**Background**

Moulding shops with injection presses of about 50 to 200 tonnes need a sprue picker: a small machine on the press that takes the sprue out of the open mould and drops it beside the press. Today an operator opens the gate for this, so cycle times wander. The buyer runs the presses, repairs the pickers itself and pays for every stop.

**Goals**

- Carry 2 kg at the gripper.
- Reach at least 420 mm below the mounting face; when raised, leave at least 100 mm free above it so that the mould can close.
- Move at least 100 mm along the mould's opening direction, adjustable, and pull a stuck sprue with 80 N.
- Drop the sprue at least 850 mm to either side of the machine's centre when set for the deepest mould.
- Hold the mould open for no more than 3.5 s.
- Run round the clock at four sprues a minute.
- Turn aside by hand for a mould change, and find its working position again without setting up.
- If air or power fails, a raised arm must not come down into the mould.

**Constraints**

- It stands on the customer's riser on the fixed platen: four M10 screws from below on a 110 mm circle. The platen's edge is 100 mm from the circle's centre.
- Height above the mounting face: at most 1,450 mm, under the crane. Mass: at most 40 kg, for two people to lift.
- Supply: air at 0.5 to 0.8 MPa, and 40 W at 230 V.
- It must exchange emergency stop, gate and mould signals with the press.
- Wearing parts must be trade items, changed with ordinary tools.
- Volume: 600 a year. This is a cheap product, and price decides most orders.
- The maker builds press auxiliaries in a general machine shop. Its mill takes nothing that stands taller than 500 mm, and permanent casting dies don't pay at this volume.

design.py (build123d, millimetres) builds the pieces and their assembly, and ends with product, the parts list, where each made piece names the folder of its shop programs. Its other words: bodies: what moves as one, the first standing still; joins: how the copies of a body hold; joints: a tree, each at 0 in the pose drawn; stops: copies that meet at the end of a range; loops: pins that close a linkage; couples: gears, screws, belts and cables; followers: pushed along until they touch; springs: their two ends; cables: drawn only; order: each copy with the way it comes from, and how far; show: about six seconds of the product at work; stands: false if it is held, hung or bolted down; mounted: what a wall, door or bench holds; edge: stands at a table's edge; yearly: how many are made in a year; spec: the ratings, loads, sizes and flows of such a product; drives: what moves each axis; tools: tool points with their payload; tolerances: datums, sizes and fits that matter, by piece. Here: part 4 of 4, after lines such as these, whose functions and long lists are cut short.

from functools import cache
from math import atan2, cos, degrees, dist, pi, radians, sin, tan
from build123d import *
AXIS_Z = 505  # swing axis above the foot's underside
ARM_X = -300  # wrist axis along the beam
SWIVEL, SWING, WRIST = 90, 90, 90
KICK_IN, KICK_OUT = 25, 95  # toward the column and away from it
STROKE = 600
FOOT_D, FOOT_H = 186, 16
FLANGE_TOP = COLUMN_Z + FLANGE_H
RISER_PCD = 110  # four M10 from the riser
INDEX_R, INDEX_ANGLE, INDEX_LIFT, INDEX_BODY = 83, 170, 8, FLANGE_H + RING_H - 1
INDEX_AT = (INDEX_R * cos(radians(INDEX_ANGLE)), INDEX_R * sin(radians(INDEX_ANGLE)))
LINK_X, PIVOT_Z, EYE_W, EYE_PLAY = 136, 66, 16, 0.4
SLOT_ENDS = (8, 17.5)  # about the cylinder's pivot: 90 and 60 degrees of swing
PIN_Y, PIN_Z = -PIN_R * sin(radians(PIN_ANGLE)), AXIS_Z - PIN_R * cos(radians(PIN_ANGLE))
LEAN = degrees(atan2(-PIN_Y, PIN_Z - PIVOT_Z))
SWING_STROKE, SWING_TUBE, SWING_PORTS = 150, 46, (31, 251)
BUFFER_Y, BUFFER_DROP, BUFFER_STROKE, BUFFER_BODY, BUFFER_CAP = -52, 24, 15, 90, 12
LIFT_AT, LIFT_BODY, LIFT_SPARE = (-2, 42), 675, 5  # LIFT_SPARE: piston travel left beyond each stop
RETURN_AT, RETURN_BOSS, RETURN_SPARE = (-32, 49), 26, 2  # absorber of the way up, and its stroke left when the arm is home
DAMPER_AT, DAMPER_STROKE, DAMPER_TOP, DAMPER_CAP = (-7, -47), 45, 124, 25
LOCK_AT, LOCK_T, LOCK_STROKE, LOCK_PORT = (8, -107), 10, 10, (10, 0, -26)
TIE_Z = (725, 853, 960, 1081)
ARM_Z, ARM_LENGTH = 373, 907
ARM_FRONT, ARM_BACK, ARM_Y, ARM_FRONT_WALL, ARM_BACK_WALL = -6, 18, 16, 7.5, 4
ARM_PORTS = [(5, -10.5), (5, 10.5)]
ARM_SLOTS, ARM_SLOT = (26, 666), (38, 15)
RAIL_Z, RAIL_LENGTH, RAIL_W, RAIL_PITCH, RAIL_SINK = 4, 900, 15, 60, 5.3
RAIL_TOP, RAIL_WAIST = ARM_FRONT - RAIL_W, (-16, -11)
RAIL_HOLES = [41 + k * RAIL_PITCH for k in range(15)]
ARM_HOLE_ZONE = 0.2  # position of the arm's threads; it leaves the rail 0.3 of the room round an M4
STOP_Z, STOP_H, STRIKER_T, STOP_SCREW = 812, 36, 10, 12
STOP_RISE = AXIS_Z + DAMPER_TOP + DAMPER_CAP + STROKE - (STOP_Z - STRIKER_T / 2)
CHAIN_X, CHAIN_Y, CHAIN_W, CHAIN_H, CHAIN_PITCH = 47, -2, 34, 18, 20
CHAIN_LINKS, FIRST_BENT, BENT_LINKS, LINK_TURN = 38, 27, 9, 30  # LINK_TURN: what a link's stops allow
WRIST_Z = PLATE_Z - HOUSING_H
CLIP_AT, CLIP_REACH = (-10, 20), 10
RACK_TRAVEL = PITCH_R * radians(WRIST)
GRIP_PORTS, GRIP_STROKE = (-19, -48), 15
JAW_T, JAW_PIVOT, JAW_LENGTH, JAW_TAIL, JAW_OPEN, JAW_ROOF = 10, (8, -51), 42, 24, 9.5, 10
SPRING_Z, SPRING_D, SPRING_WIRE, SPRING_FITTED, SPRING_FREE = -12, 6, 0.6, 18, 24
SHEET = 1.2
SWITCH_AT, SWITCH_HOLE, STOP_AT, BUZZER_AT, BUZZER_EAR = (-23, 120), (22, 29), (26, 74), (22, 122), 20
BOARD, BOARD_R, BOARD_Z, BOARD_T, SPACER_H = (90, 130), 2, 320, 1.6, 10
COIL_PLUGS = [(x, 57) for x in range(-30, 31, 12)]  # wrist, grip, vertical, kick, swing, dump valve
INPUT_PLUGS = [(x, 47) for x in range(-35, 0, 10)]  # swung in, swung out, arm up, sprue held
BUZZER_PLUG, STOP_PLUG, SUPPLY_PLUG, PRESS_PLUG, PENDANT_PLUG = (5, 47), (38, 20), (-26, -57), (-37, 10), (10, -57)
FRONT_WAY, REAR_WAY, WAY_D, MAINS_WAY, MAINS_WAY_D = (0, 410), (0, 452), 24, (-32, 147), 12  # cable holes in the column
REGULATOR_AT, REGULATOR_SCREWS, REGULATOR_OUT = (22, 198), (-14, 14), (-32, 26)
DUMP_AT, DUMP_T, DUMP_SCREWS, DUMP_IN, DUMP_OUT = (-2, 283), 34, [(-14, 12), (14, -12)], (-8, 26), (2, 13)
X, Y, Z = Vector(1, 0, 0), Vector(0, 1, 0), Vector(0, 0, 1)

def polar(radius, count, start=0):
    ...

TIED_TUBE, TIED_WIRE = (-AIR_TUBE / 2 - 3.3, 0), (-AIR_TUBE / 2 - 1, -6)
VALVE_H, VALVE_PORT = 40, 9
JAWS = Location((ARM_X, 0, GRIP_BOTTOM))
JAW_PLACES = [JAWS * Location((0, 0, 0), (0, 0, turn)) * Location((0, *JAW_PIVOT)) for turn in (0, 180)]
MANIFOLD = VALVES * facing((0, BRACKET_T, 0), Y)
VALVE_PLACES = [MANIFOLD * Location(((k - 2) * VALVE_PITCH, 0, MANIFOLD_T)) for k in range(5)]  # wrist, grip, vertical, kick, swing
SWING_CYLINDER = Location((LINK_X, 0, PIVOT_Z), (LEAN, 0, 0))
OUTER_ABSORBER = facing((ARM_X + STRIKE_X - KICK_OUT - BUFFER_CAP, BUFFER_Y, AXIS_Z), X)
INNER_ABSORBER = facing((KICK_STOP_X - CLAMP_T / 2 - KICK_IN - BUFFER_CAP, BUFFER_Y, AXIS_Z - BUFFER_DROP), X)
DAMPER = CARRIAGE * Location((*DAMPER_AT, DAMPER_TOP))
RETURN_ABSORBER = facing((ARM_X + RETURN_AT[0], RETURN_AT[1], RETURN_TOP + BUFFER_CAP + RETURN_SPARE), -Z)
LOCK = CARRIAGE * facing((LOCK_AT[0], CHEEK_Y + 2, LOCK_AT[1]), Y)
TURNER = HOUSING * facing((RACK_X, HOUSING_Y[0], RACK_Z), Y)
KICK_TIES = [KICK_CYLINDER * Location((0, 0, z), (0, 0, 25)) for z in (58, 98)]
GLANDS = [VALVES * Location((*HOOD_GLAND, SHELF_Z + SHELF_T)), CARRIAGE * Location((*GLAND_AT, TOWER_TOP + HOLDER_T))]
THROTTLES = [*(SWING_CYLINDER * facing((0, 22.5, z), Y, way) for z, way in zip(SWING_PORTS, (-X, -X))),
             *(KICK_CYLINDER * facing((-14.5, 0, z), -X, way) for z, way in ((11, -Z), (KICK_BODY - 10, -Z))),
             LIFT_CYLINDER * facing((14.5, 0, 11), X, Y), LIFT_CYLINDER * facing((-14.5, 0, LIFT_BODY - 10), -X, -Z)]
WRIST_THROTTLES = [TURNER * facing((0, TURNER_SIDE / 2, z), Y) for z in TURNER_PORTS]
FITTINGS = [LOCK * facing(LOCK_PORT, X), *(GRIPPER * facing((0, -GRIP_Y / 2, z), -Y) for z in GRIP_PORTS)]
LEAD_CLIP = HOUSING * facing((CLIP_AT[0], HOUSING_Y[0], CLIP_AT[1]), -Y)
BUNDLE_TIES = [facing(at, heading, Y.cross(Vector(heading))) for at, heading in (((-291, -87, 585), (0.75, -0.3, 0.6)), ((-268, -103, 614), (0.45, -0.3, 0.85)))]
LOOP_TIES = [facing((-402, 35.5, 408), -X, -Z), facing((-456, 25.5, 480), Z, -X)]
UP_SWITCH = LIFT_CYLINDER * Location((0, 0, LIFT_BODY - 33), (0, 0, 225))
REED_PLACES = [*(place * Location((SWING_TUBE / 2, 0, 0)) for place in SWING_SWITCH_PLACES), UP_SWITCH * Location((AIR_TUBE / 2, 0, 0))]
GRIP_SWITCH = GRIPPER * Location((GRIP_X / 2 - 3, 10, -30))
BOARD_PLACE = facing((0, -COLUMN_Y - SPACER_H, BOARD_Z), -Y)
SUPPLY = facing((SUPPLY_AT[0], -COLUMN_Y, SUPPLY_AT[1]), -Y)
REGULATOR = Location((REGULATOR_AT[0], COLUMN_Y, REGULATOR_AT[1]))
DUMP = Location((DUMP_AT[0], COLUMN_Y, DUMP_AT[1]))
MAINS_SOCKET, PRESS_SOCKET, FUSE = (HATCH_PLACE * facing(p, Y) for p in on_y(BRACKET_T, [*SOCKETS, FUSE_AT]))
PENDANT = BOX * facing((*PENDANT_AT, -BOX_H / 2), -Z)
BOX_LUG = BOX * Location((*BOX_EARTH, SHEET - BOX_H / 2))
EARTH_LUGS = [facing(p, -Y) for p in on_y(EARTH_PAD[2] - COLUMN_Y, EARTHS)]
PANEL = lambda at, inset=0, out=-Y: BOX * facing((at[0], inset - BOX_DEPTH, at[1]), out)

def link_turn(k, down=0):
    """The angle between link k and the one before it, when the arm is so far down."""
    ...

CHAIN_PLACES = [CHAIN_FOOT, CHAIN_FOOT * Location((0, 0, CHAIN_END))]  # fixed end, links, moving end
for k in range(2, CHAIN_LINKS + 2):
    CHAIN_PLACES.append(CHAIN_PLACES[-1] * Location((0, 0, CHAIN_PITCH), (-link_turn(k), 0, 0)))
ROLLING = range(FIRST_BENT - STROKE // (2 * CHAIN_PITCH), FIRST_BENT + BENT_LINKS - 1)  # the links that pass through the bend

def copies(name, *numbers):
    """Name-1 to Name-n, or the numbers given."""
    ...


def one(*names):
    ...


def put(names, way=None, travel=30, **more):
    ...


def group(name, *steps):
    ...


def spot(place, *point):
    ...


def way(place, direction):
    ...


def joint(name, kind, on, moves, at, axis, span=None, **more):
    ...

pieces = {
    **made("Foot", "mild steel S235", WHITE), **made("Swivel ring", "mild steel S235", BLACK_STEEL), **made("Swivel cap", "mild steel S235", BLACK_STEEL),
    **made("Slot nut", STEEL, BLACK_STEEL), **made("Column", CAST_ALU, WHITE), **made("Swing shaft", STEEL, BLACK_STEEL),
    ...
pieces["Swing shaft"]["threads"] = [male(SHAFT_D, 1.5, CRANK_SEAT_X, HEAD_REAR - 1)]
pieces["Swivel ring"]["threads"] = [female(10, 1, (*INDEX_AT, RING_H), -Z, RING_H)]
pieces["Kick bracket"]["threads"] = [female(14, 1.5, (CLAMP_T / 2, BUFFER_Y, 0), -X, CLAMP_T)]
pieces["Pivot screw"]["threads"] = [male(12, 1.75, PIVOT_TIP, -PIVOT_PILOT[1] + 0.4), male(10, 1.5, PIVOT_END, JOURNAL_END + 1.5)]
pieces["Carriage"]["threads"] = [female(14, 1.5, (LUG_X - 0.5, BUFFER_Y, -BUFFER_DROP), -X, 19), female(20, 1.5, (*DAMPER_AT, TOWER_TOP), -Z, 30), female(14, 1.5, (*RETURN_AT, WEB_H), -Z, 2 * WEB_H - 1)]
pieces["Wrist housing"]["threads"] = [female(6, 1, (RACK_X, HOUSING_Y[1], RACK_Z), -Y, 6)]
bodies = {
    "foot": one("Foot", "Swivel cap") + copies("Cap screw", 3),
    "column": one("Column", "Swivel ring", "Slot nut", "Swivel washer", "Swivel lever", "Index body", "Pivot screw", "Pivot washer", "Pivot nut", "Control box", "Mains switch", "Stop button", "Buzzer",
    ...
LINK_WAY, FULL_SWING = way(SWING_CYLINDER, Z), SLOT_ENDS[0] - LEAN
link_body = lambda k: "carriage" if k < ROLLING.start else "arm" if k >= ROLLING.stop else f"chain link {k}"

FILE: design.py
joints = [
    joint("swivel", "hinge", "foot", "column", (0, 0, FOOT_H), Z, [-SWIVEL, 0], after={"index pin": INDEX_LIFT}, holds_by=one("Slot nut", "Foot")),
    joint("index pin", "slide", "column", "index pin", (*INDEX_AT, FLANGE_TOP), Z, [0, INDEX_LIFT], holds_by=one("Index pin", "Index body")),
    joint("swing", "hinge", "column", "beam", (0, 0, AXIS_Z), -X, [0, SWING], after={"swing setting": FULL_SWING}),
    # bolted in the crank's other slot, the pin swings the arm to the other side; one side is listed
    joint("swing setting", "hinge", "beam", "crank pin", (LINK_X, 0, PIVOT_Z), X, [end - LEAN for end in SLOT_ENDS], holds_by=one("Pin spacer", "Crank")),
    joint("swing cylinder", "hinge", "column", "swing barrel", (LINK_X, 0, PIVOT_Z), X, [-5, 9]),
    joint("swing rod", "slide", "swing barrel", "swing rod", spot(SWING_CYLINDER, 0, 0, 260), LINK_WAY, [0, SWING_STROKE]),
    joint("kick", "slide", "beam", "carriage", (ARM_X, 0, AXIS_Z), -X, [-KICK_IN, KICK_OUT]),
    joint("outer plunger", "slide", "beam", "outer plunger", spot(OUTER_ABSORBER), X, [-BUFFER_STROKE, 0]),
    joint("inner plunger", "slide", "carriage", "inner plunger", spot(INNER_ABSORBER), X, [-BUFFER_STROKE, 0]),
    joint("lift plunger", "slide", "carriage", "lift plunger", spot(DAMPER), Z, [-DAMPER_STROKE, 0]),
    joint("return plunger", "slide", "carriage", "return plunger", spot(RETURN_ABSORBER), -Z, [-RETURN_SPARE, BUFFER_STROKE - RETURN_SPARE]),
    joint("drop lock", "slide", "carriage", "lock pin", spot(LOCK), -Y, [0, LOCK_STROKE]),
    joint("vertical", "slide", "carriage", "arm", (ARM_X + RAIL_TOP, 0, AXIS_Z), -Z, [0, STROKE], after={"stroke stop": STOP_RISE, "drop lock": LOCK_STROKE}),
    joint("stroke stop", "slide", "arm", "stroke stop", (ARM_X + RAIL_TOP, 0, STOP_Z), Z, [STOP_RISE - STROKE, STOP_RISE], holds_by=one("Stop shoe", "Rail"), comes_out=True),
    joint("wrist", "hinge", "arm", "gripper", (ARM_X, 0, WRIST_Z), Z, [0, WRIST]),
    joint("rack", "slide", "arm", "rack", spot(TURNER), Y, [0, RACK_TRAVEL]),
    joint("grip", "slide", "gripper", "cone", spot(JAWS), -Z, [0, GRIP_STROKE]),
    joint("far jaw", "hinge", "gripper", "far jaw", spot(JAW_PLACES[0]), X, [-JAW_OPEN - 0.5, 0]),
    joint("near jaw", "hinge", "gripper", "near jaw", spot(JAW_PLACES[1]), -X, [-JAW_OPEN - 0.5, 0]),
    *(joint(link_body(k), "hinge", link_body(k - 1), link_body(k), spot(CHAIN_PLACES[k]), -X, [-2 - link_turn(k), LINK_TURN - link_turn(k)], limp=True) for k in ROLLING),
]


def swung(angle):
    """The crank pin stays bolted where it was set."""
    return {"swing": angle, "swing setting": FULL_SWING}


def travel(start, end, swing=0, seconds=0.75):
    """The arm's stroke, link by link as the chain rolls over; two of its hinges take up the rest."""
    step = 2 * CHAIN_PITCH * (1 if end > start else -1)
    return [{"move": {"vertical": down, **swung(swing), **{link_body(k): link_turn(k, down) - link_turn(k) for k in ROLLING if k not in (ROLLING[0], ROLLING[-1])}},
             "seconds": seconds * step / (end - start), "steady": True} for down in range(start + step, end + step, step)]


# Threads without a patch, lock nut or toothed washer take medium threadlocker, but for the levers and what is set: absorbers, stroke stop and wrist stop.
# Torques in N m: Shaft nut 60, Pivot screw 35, Pivot nut 8, Pin nut 35, Root screw 40, Crank screw 20, Nose nut 30, Stop screw 8, Earth screw 1.5.
# The nuts of the kick's rod are tightened with the carriage drawn up to the cylinder, those of the vertical rod with the arm up: so each rod finds its line in its clearance hole.
order = [
    group("swivel ring", put("Swivel ring"), put(copies("Flange dowel", 2), Z)),
    put("Slot nut"), put("Foot", Z), put("@swivel ring", Z), put("Swivel cap", Z), put(copies("Cap screw", 3), Z),
    group("column", put("Column"), put("Cable grommet-2", Y, 40), put(one("Cable grommet", "Mains grommet"), -Y), put(one("Swing bearing outer", "Swing bearing inner"), -X)),
    put("@column", Z), put(copies("Flange bolt", 2), path=[[0, 0, 35], [0, -50, 0]]), put(copies("Flange bolt", 3, 4), Z, 40), put("Swivel washer", Z), put("Swivel lever", Z, 60), put(one("Index body", "Index pin"), Z, 50),
    put("Swing shaft", -X, 250), put("Bearing sleeve", X, 230), put(["Swing bearing outer-2", "Swing bearing inner-2"], X, 85), put("Shaft nut", X, 70), put(one("Root key", "Crank key"), Y),
    group("swing cylinder", put(one("Swing barrel", "Swing rod")), put("Rod end nut", LINK_WAY), put(one("Rod end", "Rod end ball"), LINK_WAY),
          put(copies("Throttle", 2), way(SWING_CYLINDER, Y)), put(copies("Reed switch", 2), way(REED_PLACES[0], X)), put(copies("Swing band", 2), in_place="wound")),
    put("Pivot screw", X, 40), put("@swing cylinder", X, 45), put("Pivot washer", X), put("Pivot nut", X),
    put("Crank pin", -X, 60), put("Pin spacer", X, 40), put("Crank", X, 50), put("Crank screw", -Y, 60), put("Pin washer", X), put("Pin nut", X),
    group("carriage", put("Carriage"), put(copies("Circlip", 2, 6), -X, 60), put("Circlip-3", X, 60), put(copies("Ball bushing", 1, 3), -X, 60), put("Ball bushing-2", X, 60),
          put(copies("Circlip", 1, 5), -X), put("Circlip-4", X), put(["Kick absorber-2", "Kick plunger-2"], X, 110), put("Thin nut M14-2", X, 60),
          put(one("Return absorber", "Return plunger"), -Z, 60), put("Thin nut M14-4", Z, 95)),
    group("kick cylinder", put(one("Kick barrel", "Kick rod")), put(copies("Throttle", 3, 4), Z), put(copies("Cable tie", 9, 10), in_place="tied")),
    group("kick bracket", put("Kick bracket"), put(one("Kick absorber", "Kick plunger"), -X, 90), put("Thin nut M14", -X, 70), put("@kick cylinder", -X, 150), put("Nose nut", X, 145), put("Rod nut", X)),
    group("beam", put("Root bracket"), put(copies("Guide rod", 2), -X), put(copies("Rod screw", 2), X, 40), put("Kick stop", -X, 470), put("@carriage", -X, 420), put("@kick bracket", -X, 320),
          put("Rod nut-4", X, 100), put("End plate", -X), put(copies("Rod screw", 3, 4), -X, 40), put(copies("Lever washer", 2), Z), put(copies("Clamp lever", 2), Z, 45),
          put("Side cover", -Y), put("Side cover-2", Y), put(copies("Cover screw", 6), -Y), put(copies("Cover screw", *range(7, 13)), Y)),
    put("@beam", -X, 60), put("Root screw", -Y, 60),
    group("wrist drive", put(one("Wrist cylinder", "Wrist rod")), put("Rack", Y), put(copies("Wrist throttle", 2), -Z)),
    group("wrist", put("Wrist housing"), put("Wrist circlip", Z), put("Wrist circlip-2", -Z), put(one("Wrist bearing outer", "Wrist bearing inner"), Z),
          put(copies("Housing dowel", 2), Z), put("Lead clip", -Y), put("Clip screw", -Y), put("@wrist drive", -Y, 50), put(copies("Wrist screw", 4), -Y, 75), put("Pinion shaft", Z, 95),
          put(["Wrist bearing outer-2", "Wrist bearing inner-2"], -Z, 40), put("Wrist stop", Y), put("Wrist stop nut", Y), put("Wrist cover", -X), put(copies("Wrist cover screw", 2), -X), put("Grease plug", -X)),
    group("far jaw", put("Jaw"), put("Roller", Z), put("Roller pin", X)),
    group("near jaw", put("Jaw-2"), put("Roller-2", Z), put("Roller pin-2", X)),
    group("jaws", put("@far jaw"), put("Jaw spring", -Y), put("@near jaw", -Y)),
    group("gripper", put(one("Grip cylinder", "Grip rod")), put("Gripper clamp", Z), put(copies("Grip top screw", 2), Z), put("Cone", -Z), put("Jaw housing", -Z, 40),
          put(copies("Grip bottom screw", 2), -Z, 70), put("@jaws", -Z, 45), put(copies("Jaw pin", 2), X), put(copies("Fitting", 2, 3), -Y), put("Grip switch", X)),
    group("return stop", put("Return stop"), put(one("Bumper", "Bumper stud"), Z)),
    group("arm", put("Arm"), put(copies("Grommet", 2), X), put("Rail", -X), put(copies("Rail screw", 15), -X), put("Rail block-2", -Z, 240), put("Rail block", -Z, 140), put("@return stop", -Z, 65),
          put("Stop screw-3", -X), put("Foot plate", -Z), put(copies("Arm screw", 2), -Z), put("@wrist", -Z), put(copies("Housing screw", 4), -Z, 75),
          put("@gripper", -Z), put("Clamp set screw", -Y), put("Lock catch", -Y), put(copies("Catch screw", 2), -Y)),
    group("lift cylinder", put(one("Lift barrel", "Lift rod")), put("Throttle-5", X), put("Throttle-6", -X), put("Reed switch-3", way(UP_SWITCH, X)), put("Arm band", in_place="wound")),
    put("@lift cylinder", Z, 260), put("Nose nut-2", -Z, 160), put("Rod nut-2", -Z),
    put("@arm", -Z, 850), put(copies("Block screw", 8), -X), put("Rod nut-3", -Z), put(one("Lift absorber", "Lift plunger"), Z, 110), put("Absorber nut", Z, 110),
    group("stroke stop", put("Stroke stop"), put("Stop shoe", Z, 40), put(copies("Stop screw", 2), -X)), put("@stroke stop", Z, 490),
    group("drop lock", put("Lock bracket"), put("Thin nut M14-3", -Y), put(one("Lock cylinder", "Lock pin"), -Y, 45), put("Fitting", X)),
    put("@drop lock", -Y), put(copies("Lock screw", 2), -Y),
    group("conduit holder", put("Conduit holder"), put("Conduit gland-2", Z), put("Gland nut-2", -Z)),
    put("@conduit holder", -X, 40), put(copies("Holder screw", 2), Z), put("Chain support", Z, 40), put(copies("Support screw", 2), -Y), put("Chain bracket", X), put(copies("Bracket screw", 2), X),
    put("Chain foot", Z), put("Chain head", Y), put(copies("Chain screw", 4), Y), put(copies("Chain nut", 4), -Y),
    *(put(copies("Chain link", *range(first, CHAIN_LINKS + 1, 2)), in_place="opened") for first in (1, 2)), put(copies("Cable tie", 8) + copies("Tube tie", 4), in_place="tied"),
    group("valves", put(one("Manifold", "Kick valve") + copies("Valve", 2) + copies("Double valve", 2))),
    group("valve tray", put("Valve tray"), put(copies("Clinch nut", 2), X, 10), put(copies("Clinch nut", 3, 4), -X, 10)),
    group("sockets", put("Socket plate"), put(one("Mains socket", "Press socket", "Fuse holder"), Y, 40), put(copies("Panel nut", 3, 4) + one("Fuse nut"), -Y, 40)),
    put("@sockets", Y, 40), put(copies("Toothed washer", 5, 6), Y), put(copies("Plate screw", 2), Y),
    put("Conduit bracket", Y), put(copies("Conduit screw", 2), Y), put("Conduit gland", Z), put("Gland nut", -Z),
    put("@valve tray", Y, 130), put("@valves", Y, 60), put(copies("Manifold screw", 4), Y, 40), put("Dump valve", Y), put(copies("Dump screw", 2), Y, 50), put("Regulator", Y), put(copies("Regulator screw", 2), Y),
    put("Valve cover", Y, 90), put(copies("Valve cover screw", 2), -X), put(copies("Valve cover screw", 3, 4), X),
    put("Power supply", -Y), put(copies("Supply screw", 2), -Y), put(copies("Earth lug", 3), -Y), put(copies("Toothed washer", 3), -Y), put(copies("Earth screw", 3), -Y),
    put(copies("Board spacer", 4), -Y), put("Relay board", -Y), put(copies("Board screw", 4), -Y),
    group("control box", put("Control box"), put(one("Mains switch", "Stop button"), -Y, 40), put("Panel nut", Y, 40), put("Buzzer", Y), put(copies("Buzzer screw", 2), -Y), put(copies("Buzzer nut", 2), Y),
          put("Pendant socket", -Z), put("Panel nut-2", Z), put("Earth stud", -Z), put("Earth lug-4", Z, 15), put("Toothed washer-4", Z, 15), put("Earth nut", Z, 15)),
    put("@control box", -Y, 60), put(copies("Box screw", 4), -Y), put("Pendant plug", -Z, 12),
]

BLUE, BLACK, EARTH_WIRE = "#1f86d8 plastic", "black rubber", "#9fc02a plastic"


def at(body, place, point, heading):
    """A station of a cable, given in a piece's coordinates."""
    return body, spot(place, *point), way(place, heading)


def on(body, *points):
    """Stations (x, y, z) or (x, y, z, heading) on one body."""
    return [(body, p[:3], p[3] if len(p) > 3 else None) for p in points]


def back(stations):
    return [(body, point, None if heading is None else -heading) for body, point, heading in stations[::-1]]


def headed(stations):
    """Where no heading is given, it halves the angle between the neighbours."""
    points = [Vector(point) for _, point, _ in stations]
    legs = [(b - a).normalized() for a, b in zip(points, points[1:])]
    return [(body, points[k], (sum(legs[max(k - 1, 0):k + 1], Vector()) if heading is None else heading).normalized()) for k, (body, _, heading) in enumerate(stations)]


def beside(stations, u, v, across=Y):
    """A strand of a bundle: v along across."""
    return [(body, point + across.cross(heading).normalized() * u + across * v, heading) for body, point, heading in headed(stations)]


def cable(d, finish, *parts):
    return {"d": d, "finish": finish, "through": [[body, list(point), list(heading)] for body, point, heading in headed(sum(parts, []))]}


CONDUIT = [at("column", GLANDS[0], (0, 0, 10), Z), *on("column", (20, 126, 560)), *on("carriage", (-72, 104, 748), (-235, 88, 822)),
           at("carriage", GLANDS[1], (0, 0, 105), -Z), at("carriage", GLANDS[1], (0, 0, 10), -Z)]
THROUGH_CONDUIT = [at("column", GLANDS[0], (0, 0, -12), Z), *CONDUIT[1:-1], at("carriage", GLANDS[1], (0, 0, -12), -Z)]
UNDER_CARRIAGE = on("carriage", (-356, 63, 520, -Z), (-356, 63, 478, -Z))
STRANDS = {"lift down": (-6.5, -6), "lift up": (-6.5, 6), "kick out": (6.5, -6), "kick in": (6.5, 6), "lock": (0, 0), "arm up": (-9, 0), "sprue held": (9, 0),
           "wrist out": (0, -9), "wrist in": (0, 9), "grip": (0, -4.5), "release": (0, 4.5)}
ARM_STRANDS = ["wrist out", "wrist in", "grip", "release", "sprue held"]
conduit = lambda name: beside(THROUGH_CONDUIT, *STRANDS[name])
plug = lambda place: [at("column", BOARD_PLACE, (*place, BOARD_T + 6), Z)]
into = lambda body, place, point, out: [at(body, place, point, -out)]
into_throttle = lambda body, k: into(body, THROTTLES[k], (10, 0, 12), X)
into_wrist = lambda k: into("arm", WRIST_THROTTLES[k], (8, 0, 9), X)
into_fitting = lambda body, k: into(body, FITTINGS[k], (0, 0, 4), Z)


def valve_port(k, lower, rise=True):
    """Out of a valve, and round toward the gland or the open bottom."""
    x, y, z = spot(VALVE_PLACES[k], 0, VALVE_PORT if lower else -VALVE_PORT, VALVE_H)
    radius = 20 + 10 * (lower == rise)
    return on("column", (x, y - 10, z, Y), (x, y + 2, z, Y), (x, y + 2 + radius, z + radius * (1 if rise else -1), Z if rise else -Z))


def through_column(k, start):
    """From a plug on the board to the valve side."""
    (dx, dz), (x, z) = polar(7.5, len(COIL_PLUGS) + len(INPUT_PLUGS), 20)[k], start
    front, rear = (FRONT_WAY[0] + dx, FRONT_WAY[1] + dz), (REAR_WAY[0] + dx, REAR_WAY[1] + dz)
    return plug(start) + on("column", ((x + front[0]) / 2, -90, (BOARD_Z + z + front[1]) / 2), (front[0], -58, front[1], Y), (front[0], -45, front[1], Y), (rear[0], 45, rear[1], Y), (rear[0], 60, rear[1], Y))


def to_arm_foot(name):
    """Under the carriage, up through the chain, and down inside the arm."""
    k = ARM_STRANDS.index(name)
    row, (x, y, z) = 4.4 * (k - 2), [(4, -2.3, 1046), (4, 2.3, 1046), (8.3, -2.3, 1038), (8.3, 2.3, 1038), (12, 0, 1031)][k]
    exit_z = ARM_Z + ARM_SLOTS[0] + z - ARM_Z - ARM_SLOTS[1]
    bundle = [(-2.4, -2.4), (-2.4, 2.4), (2.4, -2.4), (2.4, 2.4), (0, 6)][k]
    chain = [at(link_body(n), CHAIN_PLACES[n], (row, 0, CHAIN_PITCH / 2), Z) for n in (0, *range(ROLLING.start - 1, ROLLING.stop + 1), CHAIN_LINKS + 1)]
    return (conduit(name) + beside(UNDER_CARRIAGE, *STRANDS[name]) + on("carriage", (-367 + bundle[0], 4, 424 + bundle[1], -Y), (-351 + row, -40.5, 475, Z), (-349 + row, -40.5, 520, Z))
            + beside(on("carriage", (-322, -74, 566)) + [at("carriage", tie, (0, -1, 0), Z) for tie in BUNDLE_TIES] + on("carriage", (-255, -113, 650)), *bundle) + chain
            + on("arm", (ARM_X + ARM_BACK + 1, y, z + 2, -X - Z), (ARM_X + x, y, z - 32, -Z), (ARM_X + x, y, 2 * (ARM_Z + ARM_SLOTS[0]) - exit_z + 32, -Z),
                 (ARM_X + ARM_BACK + 1, y, 2 * (ARM_Z + ARM_SLOTS[0]) - exit_z - 1, X - Z * 0.5))
            + beside(on("arm", (-254, -10, 380), (-246, -32, 354)), *bundle))


def kick_loop(name, side):
    return conduit(name) + beside(UNDER_CARRIAGE, *STRANDS[name]) + beside([at(body, tie, (0, 0, z), Z) for body, tie in zip(("carriage", "beam"), LOOP_TIES) for z in (-4, 4)], 0, 3.7 * side)


TIES = [Location((ARM_X + LIFT_AT[0], LIFT_AT[1], z)) for z in TIE_Z]
tied = lambda where, ties, body="carriage": [at(body, tie, (*where, 0), Z) for tie in ties]
switch_tab = lambda x, y: into("column", PANEL(SWITCH_AT), (x, y, -26), -Z)
mains_pin = lambda dx, dz: [at("column", MAINS_SOCKET, (dx, -dz, -14), -Z)]
to_box = lambda dx, dz: on("column", (MAINS_WAY[0] + dx, -43, MAINS_WAY[1] + dz, -Y), (MAINS_WAY[0] + dx, -60, MAINS_WAY[1] + dz, -Y))
into_earth = lambda k, side: into("column", EARTH_LUGS[k], (4.5 * side, 0, 1.5), X * side + Z)

# Rails
#   230 V 0.2 A: Mains socket -> Fuse holder (T 2 A, in the live core) -> both poles of Mains switch -> Power supply.
#   Earth: Mains socket, Power supply and the box's Earth stud each have an Earth screw of their own on the column's bare pad; toothed washers bond the Socket plate.
#   24 V 1.6 A: Power supply -> Relay board (1.5 A fuse), pendant 150 mA, eight inputs of 5 mA, Buzzer 12 mA, two guard relays of 7 mA.
#   RUN, 24 V through the Stop button and the press's emergency stop in series: four permit relays of 7 mA. The button's second contact lies in the press's stop circuit.
#   SAFE, RUN through the press's gate contact: eleven valve coils of 42 mA, six of them on at a time.
#   Air 0.5 MPa: Regulator -> Dump valve -> Manifold -> valves -> cylinders, with exhaust throttles on swing, kick, arm and wrist.
# Stop: without SAFE all five valves centre and shut their ports, so each axis halts and the jaws keep their load; the Dump valve vents the Manifold, and the drop lock sets.
#   The throttles' buttons free a trapped cylinder. Air comes back only by the pendant's start key, and slowly, with the arm's valve at "up".
# Guard relays, fed by the switches and not by the pendant: the mould may close only with the arm up or swung out, the arm go down only with the mould open or swung out.
# Drop lock: the Manifold's pressure draws its pin (173 mm2), from 0.28 to 0.33 MPa. The arm with 2 kg hangs on 0.17 MPa, so the pin is out before it sinks, and stays out until it is carried.
# The way up ends on the Return absorber: 7 kg at 1.5 m/s and the cylinder's push give 11 J of its 20.
# Each coil and the Buzzer has a transistor with a diode. Each valve has a three-core lead; Dump valve, Buzzer and each reed switch a two-core one, the Stop button a four-core one.
# On every valve the coil on pin 2 of its plug feeds the lower port: wrist out, grip, arm down, kick out, swing out. The coil on pin 3 feeds the upper port.
# The pendant holds the sequence and is left out: its cable ends at Pendant plug, the press's at Press socket.
cables = [
    cable(34, "#17171a plastic", CONDUIT),
    # air
    cable(8, BLUE, [at("column", REGULATOR, (*REGULATOR_OUT, 9), Z)], into("column", DUMP, (*DUMP_IN, -21), -Z)),
    cable(8, BLUE, [at("column", DUMP, (*DUMP_OUT, 21), Z)], into("column", MANIFOLD, (0, 32, 11), Y)),
    cable(6, BLUE, valve_port(4, True, False), on("column", (60, 112, 300), (88, 52, 200), (88, 34, 125)), into_throttle("swing barrel", 0)),
    cable(6, BLUE, valve_port(4, False, False), on("column", (62, 120, 305), (90, 48, 305)), into_throttle("swing barrel", 1)),
    cable(6, BLUE, valve_port(3, True), kick_loop("kick out", -1), on("beam", (-452, 18, 521, Z - Y * 0.6)), into_throttle("beam", 2)),
    cable(6, BLUE, valve_port(3, False), kick_loop("kick in", 1), on("beam", (-454, 27, 519, Z), (-474, 22, 539, -X)), tied(TIED_TUBE, KICK_TIES, "beam"), into_throttle("beam", 3)),
    cable(6, BLUE, valve_port(2, False), on("column", (-6, 130, 440)), conduit("lift up"), on("carriage", (-300, 102, 550), (-277, 84, 531)), into_throttle("carriage", 4)),
    cable(6, BLUE, valve_port(2, True), conduit("lift down"), on("carriage", (-323, 58, 570, -Y), (-322, 41, 592, Z)), tied(TIED_TUBE, TIES), into_throttle("carriage", 5)),
    cable(4, BLUE, [at("column", MANIFOLD, (30, -32, 11), -Y)], conduit("lock"), UNDER_CARRIAGE,
          on("carriage", (-362, 0, 432, -Y), (-335, -66, 462), (-296, -76, 470), (-262, -78, 440), (-240, -68, 410)), into_fitting("carriage", 0)),
    cable(4, BLUE, valve_port(0, True), to_arm_foot("wrist out"), on("arm", (-248, -62, 335)), into_wrist(1)),
    cable(4, BLUE, valve_port(0, False), to_arm_foot("wrist in"), into_wrist(0)),
    cable(4, BLUE, valve_port(1, True), to_arm_foot("grip"), on("arm", (-268, -58, 296)), into_fitting("gripper", 1)),
    cable(4, BLUE, valve_port(1, False), to_arm_foot("release"), on("arm", (-268, -66, 282)), into_fitting("gripper", 2)),
    # coils and switches
    *(cable(3.5, BLACK, through_column(k, COIL_PLUGS[k]), into("column", place, (0, -52, 14), -Y)) for k, place in enumerate(VALVE_PLACES)),
    cable(3, BLACK, through_column(len(VALVE_PLACES), COIL_PLUGS[-1]), on("column", (41, 96, 420, -Z), (41, 96, 335, -Z)), into("column", DUMP, (38, 18, 11), Z)),
    *(cable(3, BLACK, through_column(len(COIL_PLUGS) + k, INPUT_PLUGS[k]), on("column", (42, 105, 420, -Z), (43, 110, 335, -Z), (84, 66, 290), *low), into("swing barrel", REED_PLACES[k], (4, 0, -12 if k else 12), -Z if k else Z))
      for k, low in enumerate(([], [(108, 22, 245)]))),
    cable(3, BLACK, through_column(len(COIL_PLUGS) + 2, INPUT_PLUGS[2]), on("column", (10, 108, 442)), conduit("arm up"), on("carriage", (-322, 58, 562, -Y), (-319, 36, 590, Z)), tied(TIED_WIRE, TIES),
          into("carriage", REED_PLACES[2], (4, 0, -12), -Z)),
    cable(3, BLACK, through_column(len(COIL_PLUGS) + 3, INPUT_PLUGS[3]), on("column", (22, 108, 442)), to_arm_foot("sprue held"), on("arm", (-268, -41, 337, -X), (-288, -41, 337, -X)),
          [at("arm", LEAD_CLIP, (CLIP_REACH, y, 2.5), -Y) for y in (0, -8)], on("arm", (-280, -34, 288)), into("gripper", GRIP_SWITCH, (2, 0, 11), Z + X * 0.6)),
    # in the control box
    cable(3, BLACK, plug(BUZZER_PLUG), into("column", PANEL(BUZZER_AT, SHEET, Y), (0, 19, 10), Y)),
    cable(4, BLACK, plug(STOP_PLUG), into("column", PANEL(STOP_AT), (0, -7, -26), -Y)),
    cable(6, BLACK, plug(PENDANT_PLUG), on("column", (26, -100, 232)), into("column", PENDANT, (0, 0, -14), -Z)),
    cable(6, BLACK, plug(PRESS_PLUG), on("column", (-37, -92, 352, Z), (-12, -88, 392), (0, -58, 410, Y), (0, -40, 410, Y), (-10, -5, 360, -Z), (-12, 0, 160, -Z)),
          into("column", PRESS_SOCKET, (0, 0, -14), -Z)),
    cable(3, BLACK, plug(SUPPLY_PLUG), on("column", (-27, -84, 251, -Z)), into("column", SUPPLY, (-15, 34, 16), Z)),
    cable(2.5, "brown plastic", mains_pin(-3, 2), on("column", (-36, 14, 165, Z)), into("column", FUSE, (-2, 2, -30), -Z)),
    *(cable(2.5, colour, start, to_box(1.5 * side, 1), on("column", (-30 + 2 * side, -104, 180, Z), (-28 + 2 * side, -114, 335), (SWITCH_AT[0] + 5.5 * side, -86, 380, Z)), switch_tab(5.5 * side, -6))
      for side, colour, start in ((-1, "brown plastic", back(into("column", FUSE, (2, -2, -30), -Z))), (1, "blue plastic", mains_pin(3, 2)))),
    *(cable(2.5, colour, back(switch_tab(5.5 * side, 6)), on("column", (-40, -84 + 2 * side, 395), (-44, -108 + 3 * side, 330, -Z), (-10, -100, 262)), into("column", SUPPLY, (8 + 4 * side, 34, 16), Z))
      for side, colour in ((-1, "brown plastic"), (1, "blue plastic"))),
    cable(2.5, EARTH_WIRE, mains_pin(0, -3), to_box(0, -1.7), on("column", (-14, -76, 146, X), (20, -72, 170)), into_earth(0, -1)),
    cable(2.5, EARTH_WIRE, back(into_earth(1, 1)), on("column", (45, -76, 195, -Z), (10, -96, 148, -X)), into("column", BOX_LUG, (4.5, 0, 1.5), X + Z * 0.5)),
    cable(2.5, EARTH_WIRE, back(into_earth(2, -1)), on("column", (19, -80, 236)), into("column", SUPPLY, (19, 34, 16), Z)),
]

product = {
    "name": "Swing-arm sprue picker",
    "yearly": 600,
    "pieces": pieces,
    "bodies": bodies,
    "joins": [*([f"Flange dowel-{k}", "Swivel ring-1", "press"] for k in (1, 2)), *([f"Swing bearing outer-{k}", "Column-1", "press"] for k in (1, 2)),
              *([f"Swing bearing inner-{k}", "Swing shaft-1", "press"] for k in (1, 2)), *([f"Wrist bearing outer-{k}", "Wrist housing-1", "press"] for k in (1, 2)),
              *([f"Wrist bearing inner-{k}", "Pinion shaft-1", "press"] for k in (1, 2)), *([f"Jaw pin-{k}", "Jaw housing-1", "press"] for k in (1, 2)),
              *([f"Housing dowel-{k}", "Wrist housing-1", "press"] for k in (1, 2)), *([f"Roller pin-{k}", f"Jaw-{k}", "press"] for k in (1, 2)), *([clip, "Carriage-1", "snap"] for clip in copies("Circlip", 6)),
              *([clip, "Wrist housing-1", "snap"] for clip in copies("Wrist circlip", 2)),
              ["Root bracket-1", "Swing shaft-1", "clamp"], ["Crank-1", "Swing shaft-1", "clamp"],
              # with their levers loose both slide along the rods, and shift or shorten the kick; they are listed as locked
              ["Kick bracket-1", "Guide rod-1", "clamp"], ["Kick stop-1", "Guide rod-1", "clamp"],
              *([f"Swing band-{k}", held, "clamp"] for k in (1, 2) for held in ("Swing barrel-1", f"Reed switch-{k}")), *(["Arm band-1", held, "clamp"] for held in ("Lift barrel-1", "Reed switch-3")),
              ["Grip switch-1", "Grip cylinder-1", "clamp"],
              *([tie, "Lift barrel-1", "tie"] for tie in copies("Cable tie", 8)), *([tie, "Kick barrel-1", "tie"] for tie in copies("Cable tie", 9, 10)),
              *([f"Chain link-{k}", f"Chain link-{k + 1}", "linked"] for k in range(1, CHAIN_LINKS) if link_body(k) == link_body(k + 1)),
              *([nut, "Valve tray-1", "press"] for nut in copies("Clinch nut", 4)), ["Mains switch-1", "Control box-1", "snap"]],
    "joints": joints,
    "loops": [{"between": ["swing rod", "crank pin"], "at": [LINK_X, PIN_Y, PIN_Z], "axis": [1, 0, 0]},
              {"between": [link_body(ROLLING[-1]), "arm"], "at": spot(CHAIN_PLACES[ROLLING.stop]), "axis": [1, 0, 0]}],
    "couples": [{"follows": "rack", "drive": "wrist", "ratio": RACK_TRAVEL / WRIST, "between": one("Rack", "Pinion shaft")}],
    "followers": [{"joint": "far jaw", "between": ["Roller-1", "Cone-1"], "toward": 1}, {"joint": "near jaw", "between": ["Roller-2", "Cone-1"], "toward": 1},
                  {"joint": "outer plunger", "between": one("Kick plunger", "Carriage"), "toward": 1}, {"joint": "inner plunger", "between": one("Kick plunger-2", "Kick stop"), "toward": 1},
                  {"joint": "lift plunger", "between": one("Lift plunger", "Stroke stop"), "toward": 1}, {"joint": "return plunger", "between": one("Return plunger", "Return stop"), "toward": 1}],
    "stops": [{"joint": "swivel", "at": at, "between": one("Swivel lever", "Foot")} for at in (-SWIVEL, 0)]
    + [{"joint": "swing setting", "at": end - LEAN, "between": one("Crank pin", "Crank")} for end in SLOT_ENDS]
    + [{"joint": "wrist", "at": WRIST, "between": one("Rack", "Wrist stop")}, {"joint": "vertical", "at": 0, "between": one("Bumper", "Carriage")}],

    "springs": [{"copy": "Jaw spring-1", "from": ["far jaw", spot(JAWS, 0, SPRING_FITTED / 2, JAW_PIVOT[1] + SPRING_Z)], "to": ["near jaw", spot(JAWS, 0, -SPRING_FITTED / 2, JAW_PIVOT[1] + SPRING_Z)]}],
    # Rated at 0.5 MPa, peak at 0.8 MPa, on the stroke that carries the load.
    # The swing's torque goes with the crank: 38 N m at home, 52 swung out, where the load is greatest; that one is listed
    "drives": [{"joint": "swing", "by": one("Swing barrel", "Swing rod"), "rated": 52, "peak": 84, "speed": 130},
               {"joint": "kick", "by": one("Kick barrel", "Kick rod"), "rated": 206, "peak": 330, "speed": 400},
               {"joint": "vertical", "by": one("Lift barrel", "Lift rod"), "rated": 206, "peak": 330, "speed": 1500},
               {"joint": "drop lock", "by": one("Lock cylinder", "Lock pin"), "rated": 29, "peak": 81, "speed": 100},
               {"joint": "wrist", "by": one("Wrist cylinder", "Wrist rod"), "rated": 1.2, "peak": 2, "speed": 300},
               {"joint": "grip", "by": one("Grip cylinder", "Grip rod"), "rated": 100, "peak": 160, "speed": 150}],
    "tools": [{"on": "Jaw housing-1", "at": spot(JAWS, 0, 0, JAW_PIVOT[1] - JAW_LENGTH + 10), "payload_kg": 2}],
    # the arm's threads for the rail are cut in one set-up, and gauged from its seat, flank and lower end
    "tolerances": {"Arm": {"general": "ISO 2768-mK", "datums": [[ARM_FRONT, RAIL_W / 2, ARM_LENGTH / 2], [ARM_PORTS[0][0], -ARM_Y, ARM_LENGTH / 2], [ARM_FRONT / 2, 0, 0]],
                           "features": [{"at": [ARM_FRONT + ARM_FRONT_WALL / 2, 0, z], "d": 4, "position": ARM_HOLE_ZONE} for z in RAIL_HOLES]}},
    "cables": cables,
    "order": order,
    "show": [{"move": {**swung(0), "stroke stop": STOP_RISE, "drop lock": LOCK_STROKE}, "seconds": 0.6}, *travel(0, STROKE), {"move": {"kick": KICK_OUT}, "seconds": 0.4},
             {"move": {"grip": GRIP_STROKE}, "seconds": 0.2}, {"move": {"kick": -KICK_IN}, "seconds": 0.4}, *travel(STROKE, 0),
             {"move": {**swung(SWING), "wrist": WRIST}, "seconds": 0.9}, *travel(0, STROKE, SWING), {"move": {"grip": 0}, "seconds": 0.2},
             *travel(STROKE, 0, SWING), {"move": {**swung(0), "wrist": 0, "kick": 0}, "seconds": 0.9}],
    "stands": False,
    "mounted": ["Foot-1"],
    "edge": [-1, 0, 100],  # the fixed platen ends here, and the arm goes down into the mould
    "spec": {"grams": 38000,
             "volts": 230, "watts": 40, "mates": [["Foot-1", f"PCD {RISER_PCD}"]]},
}
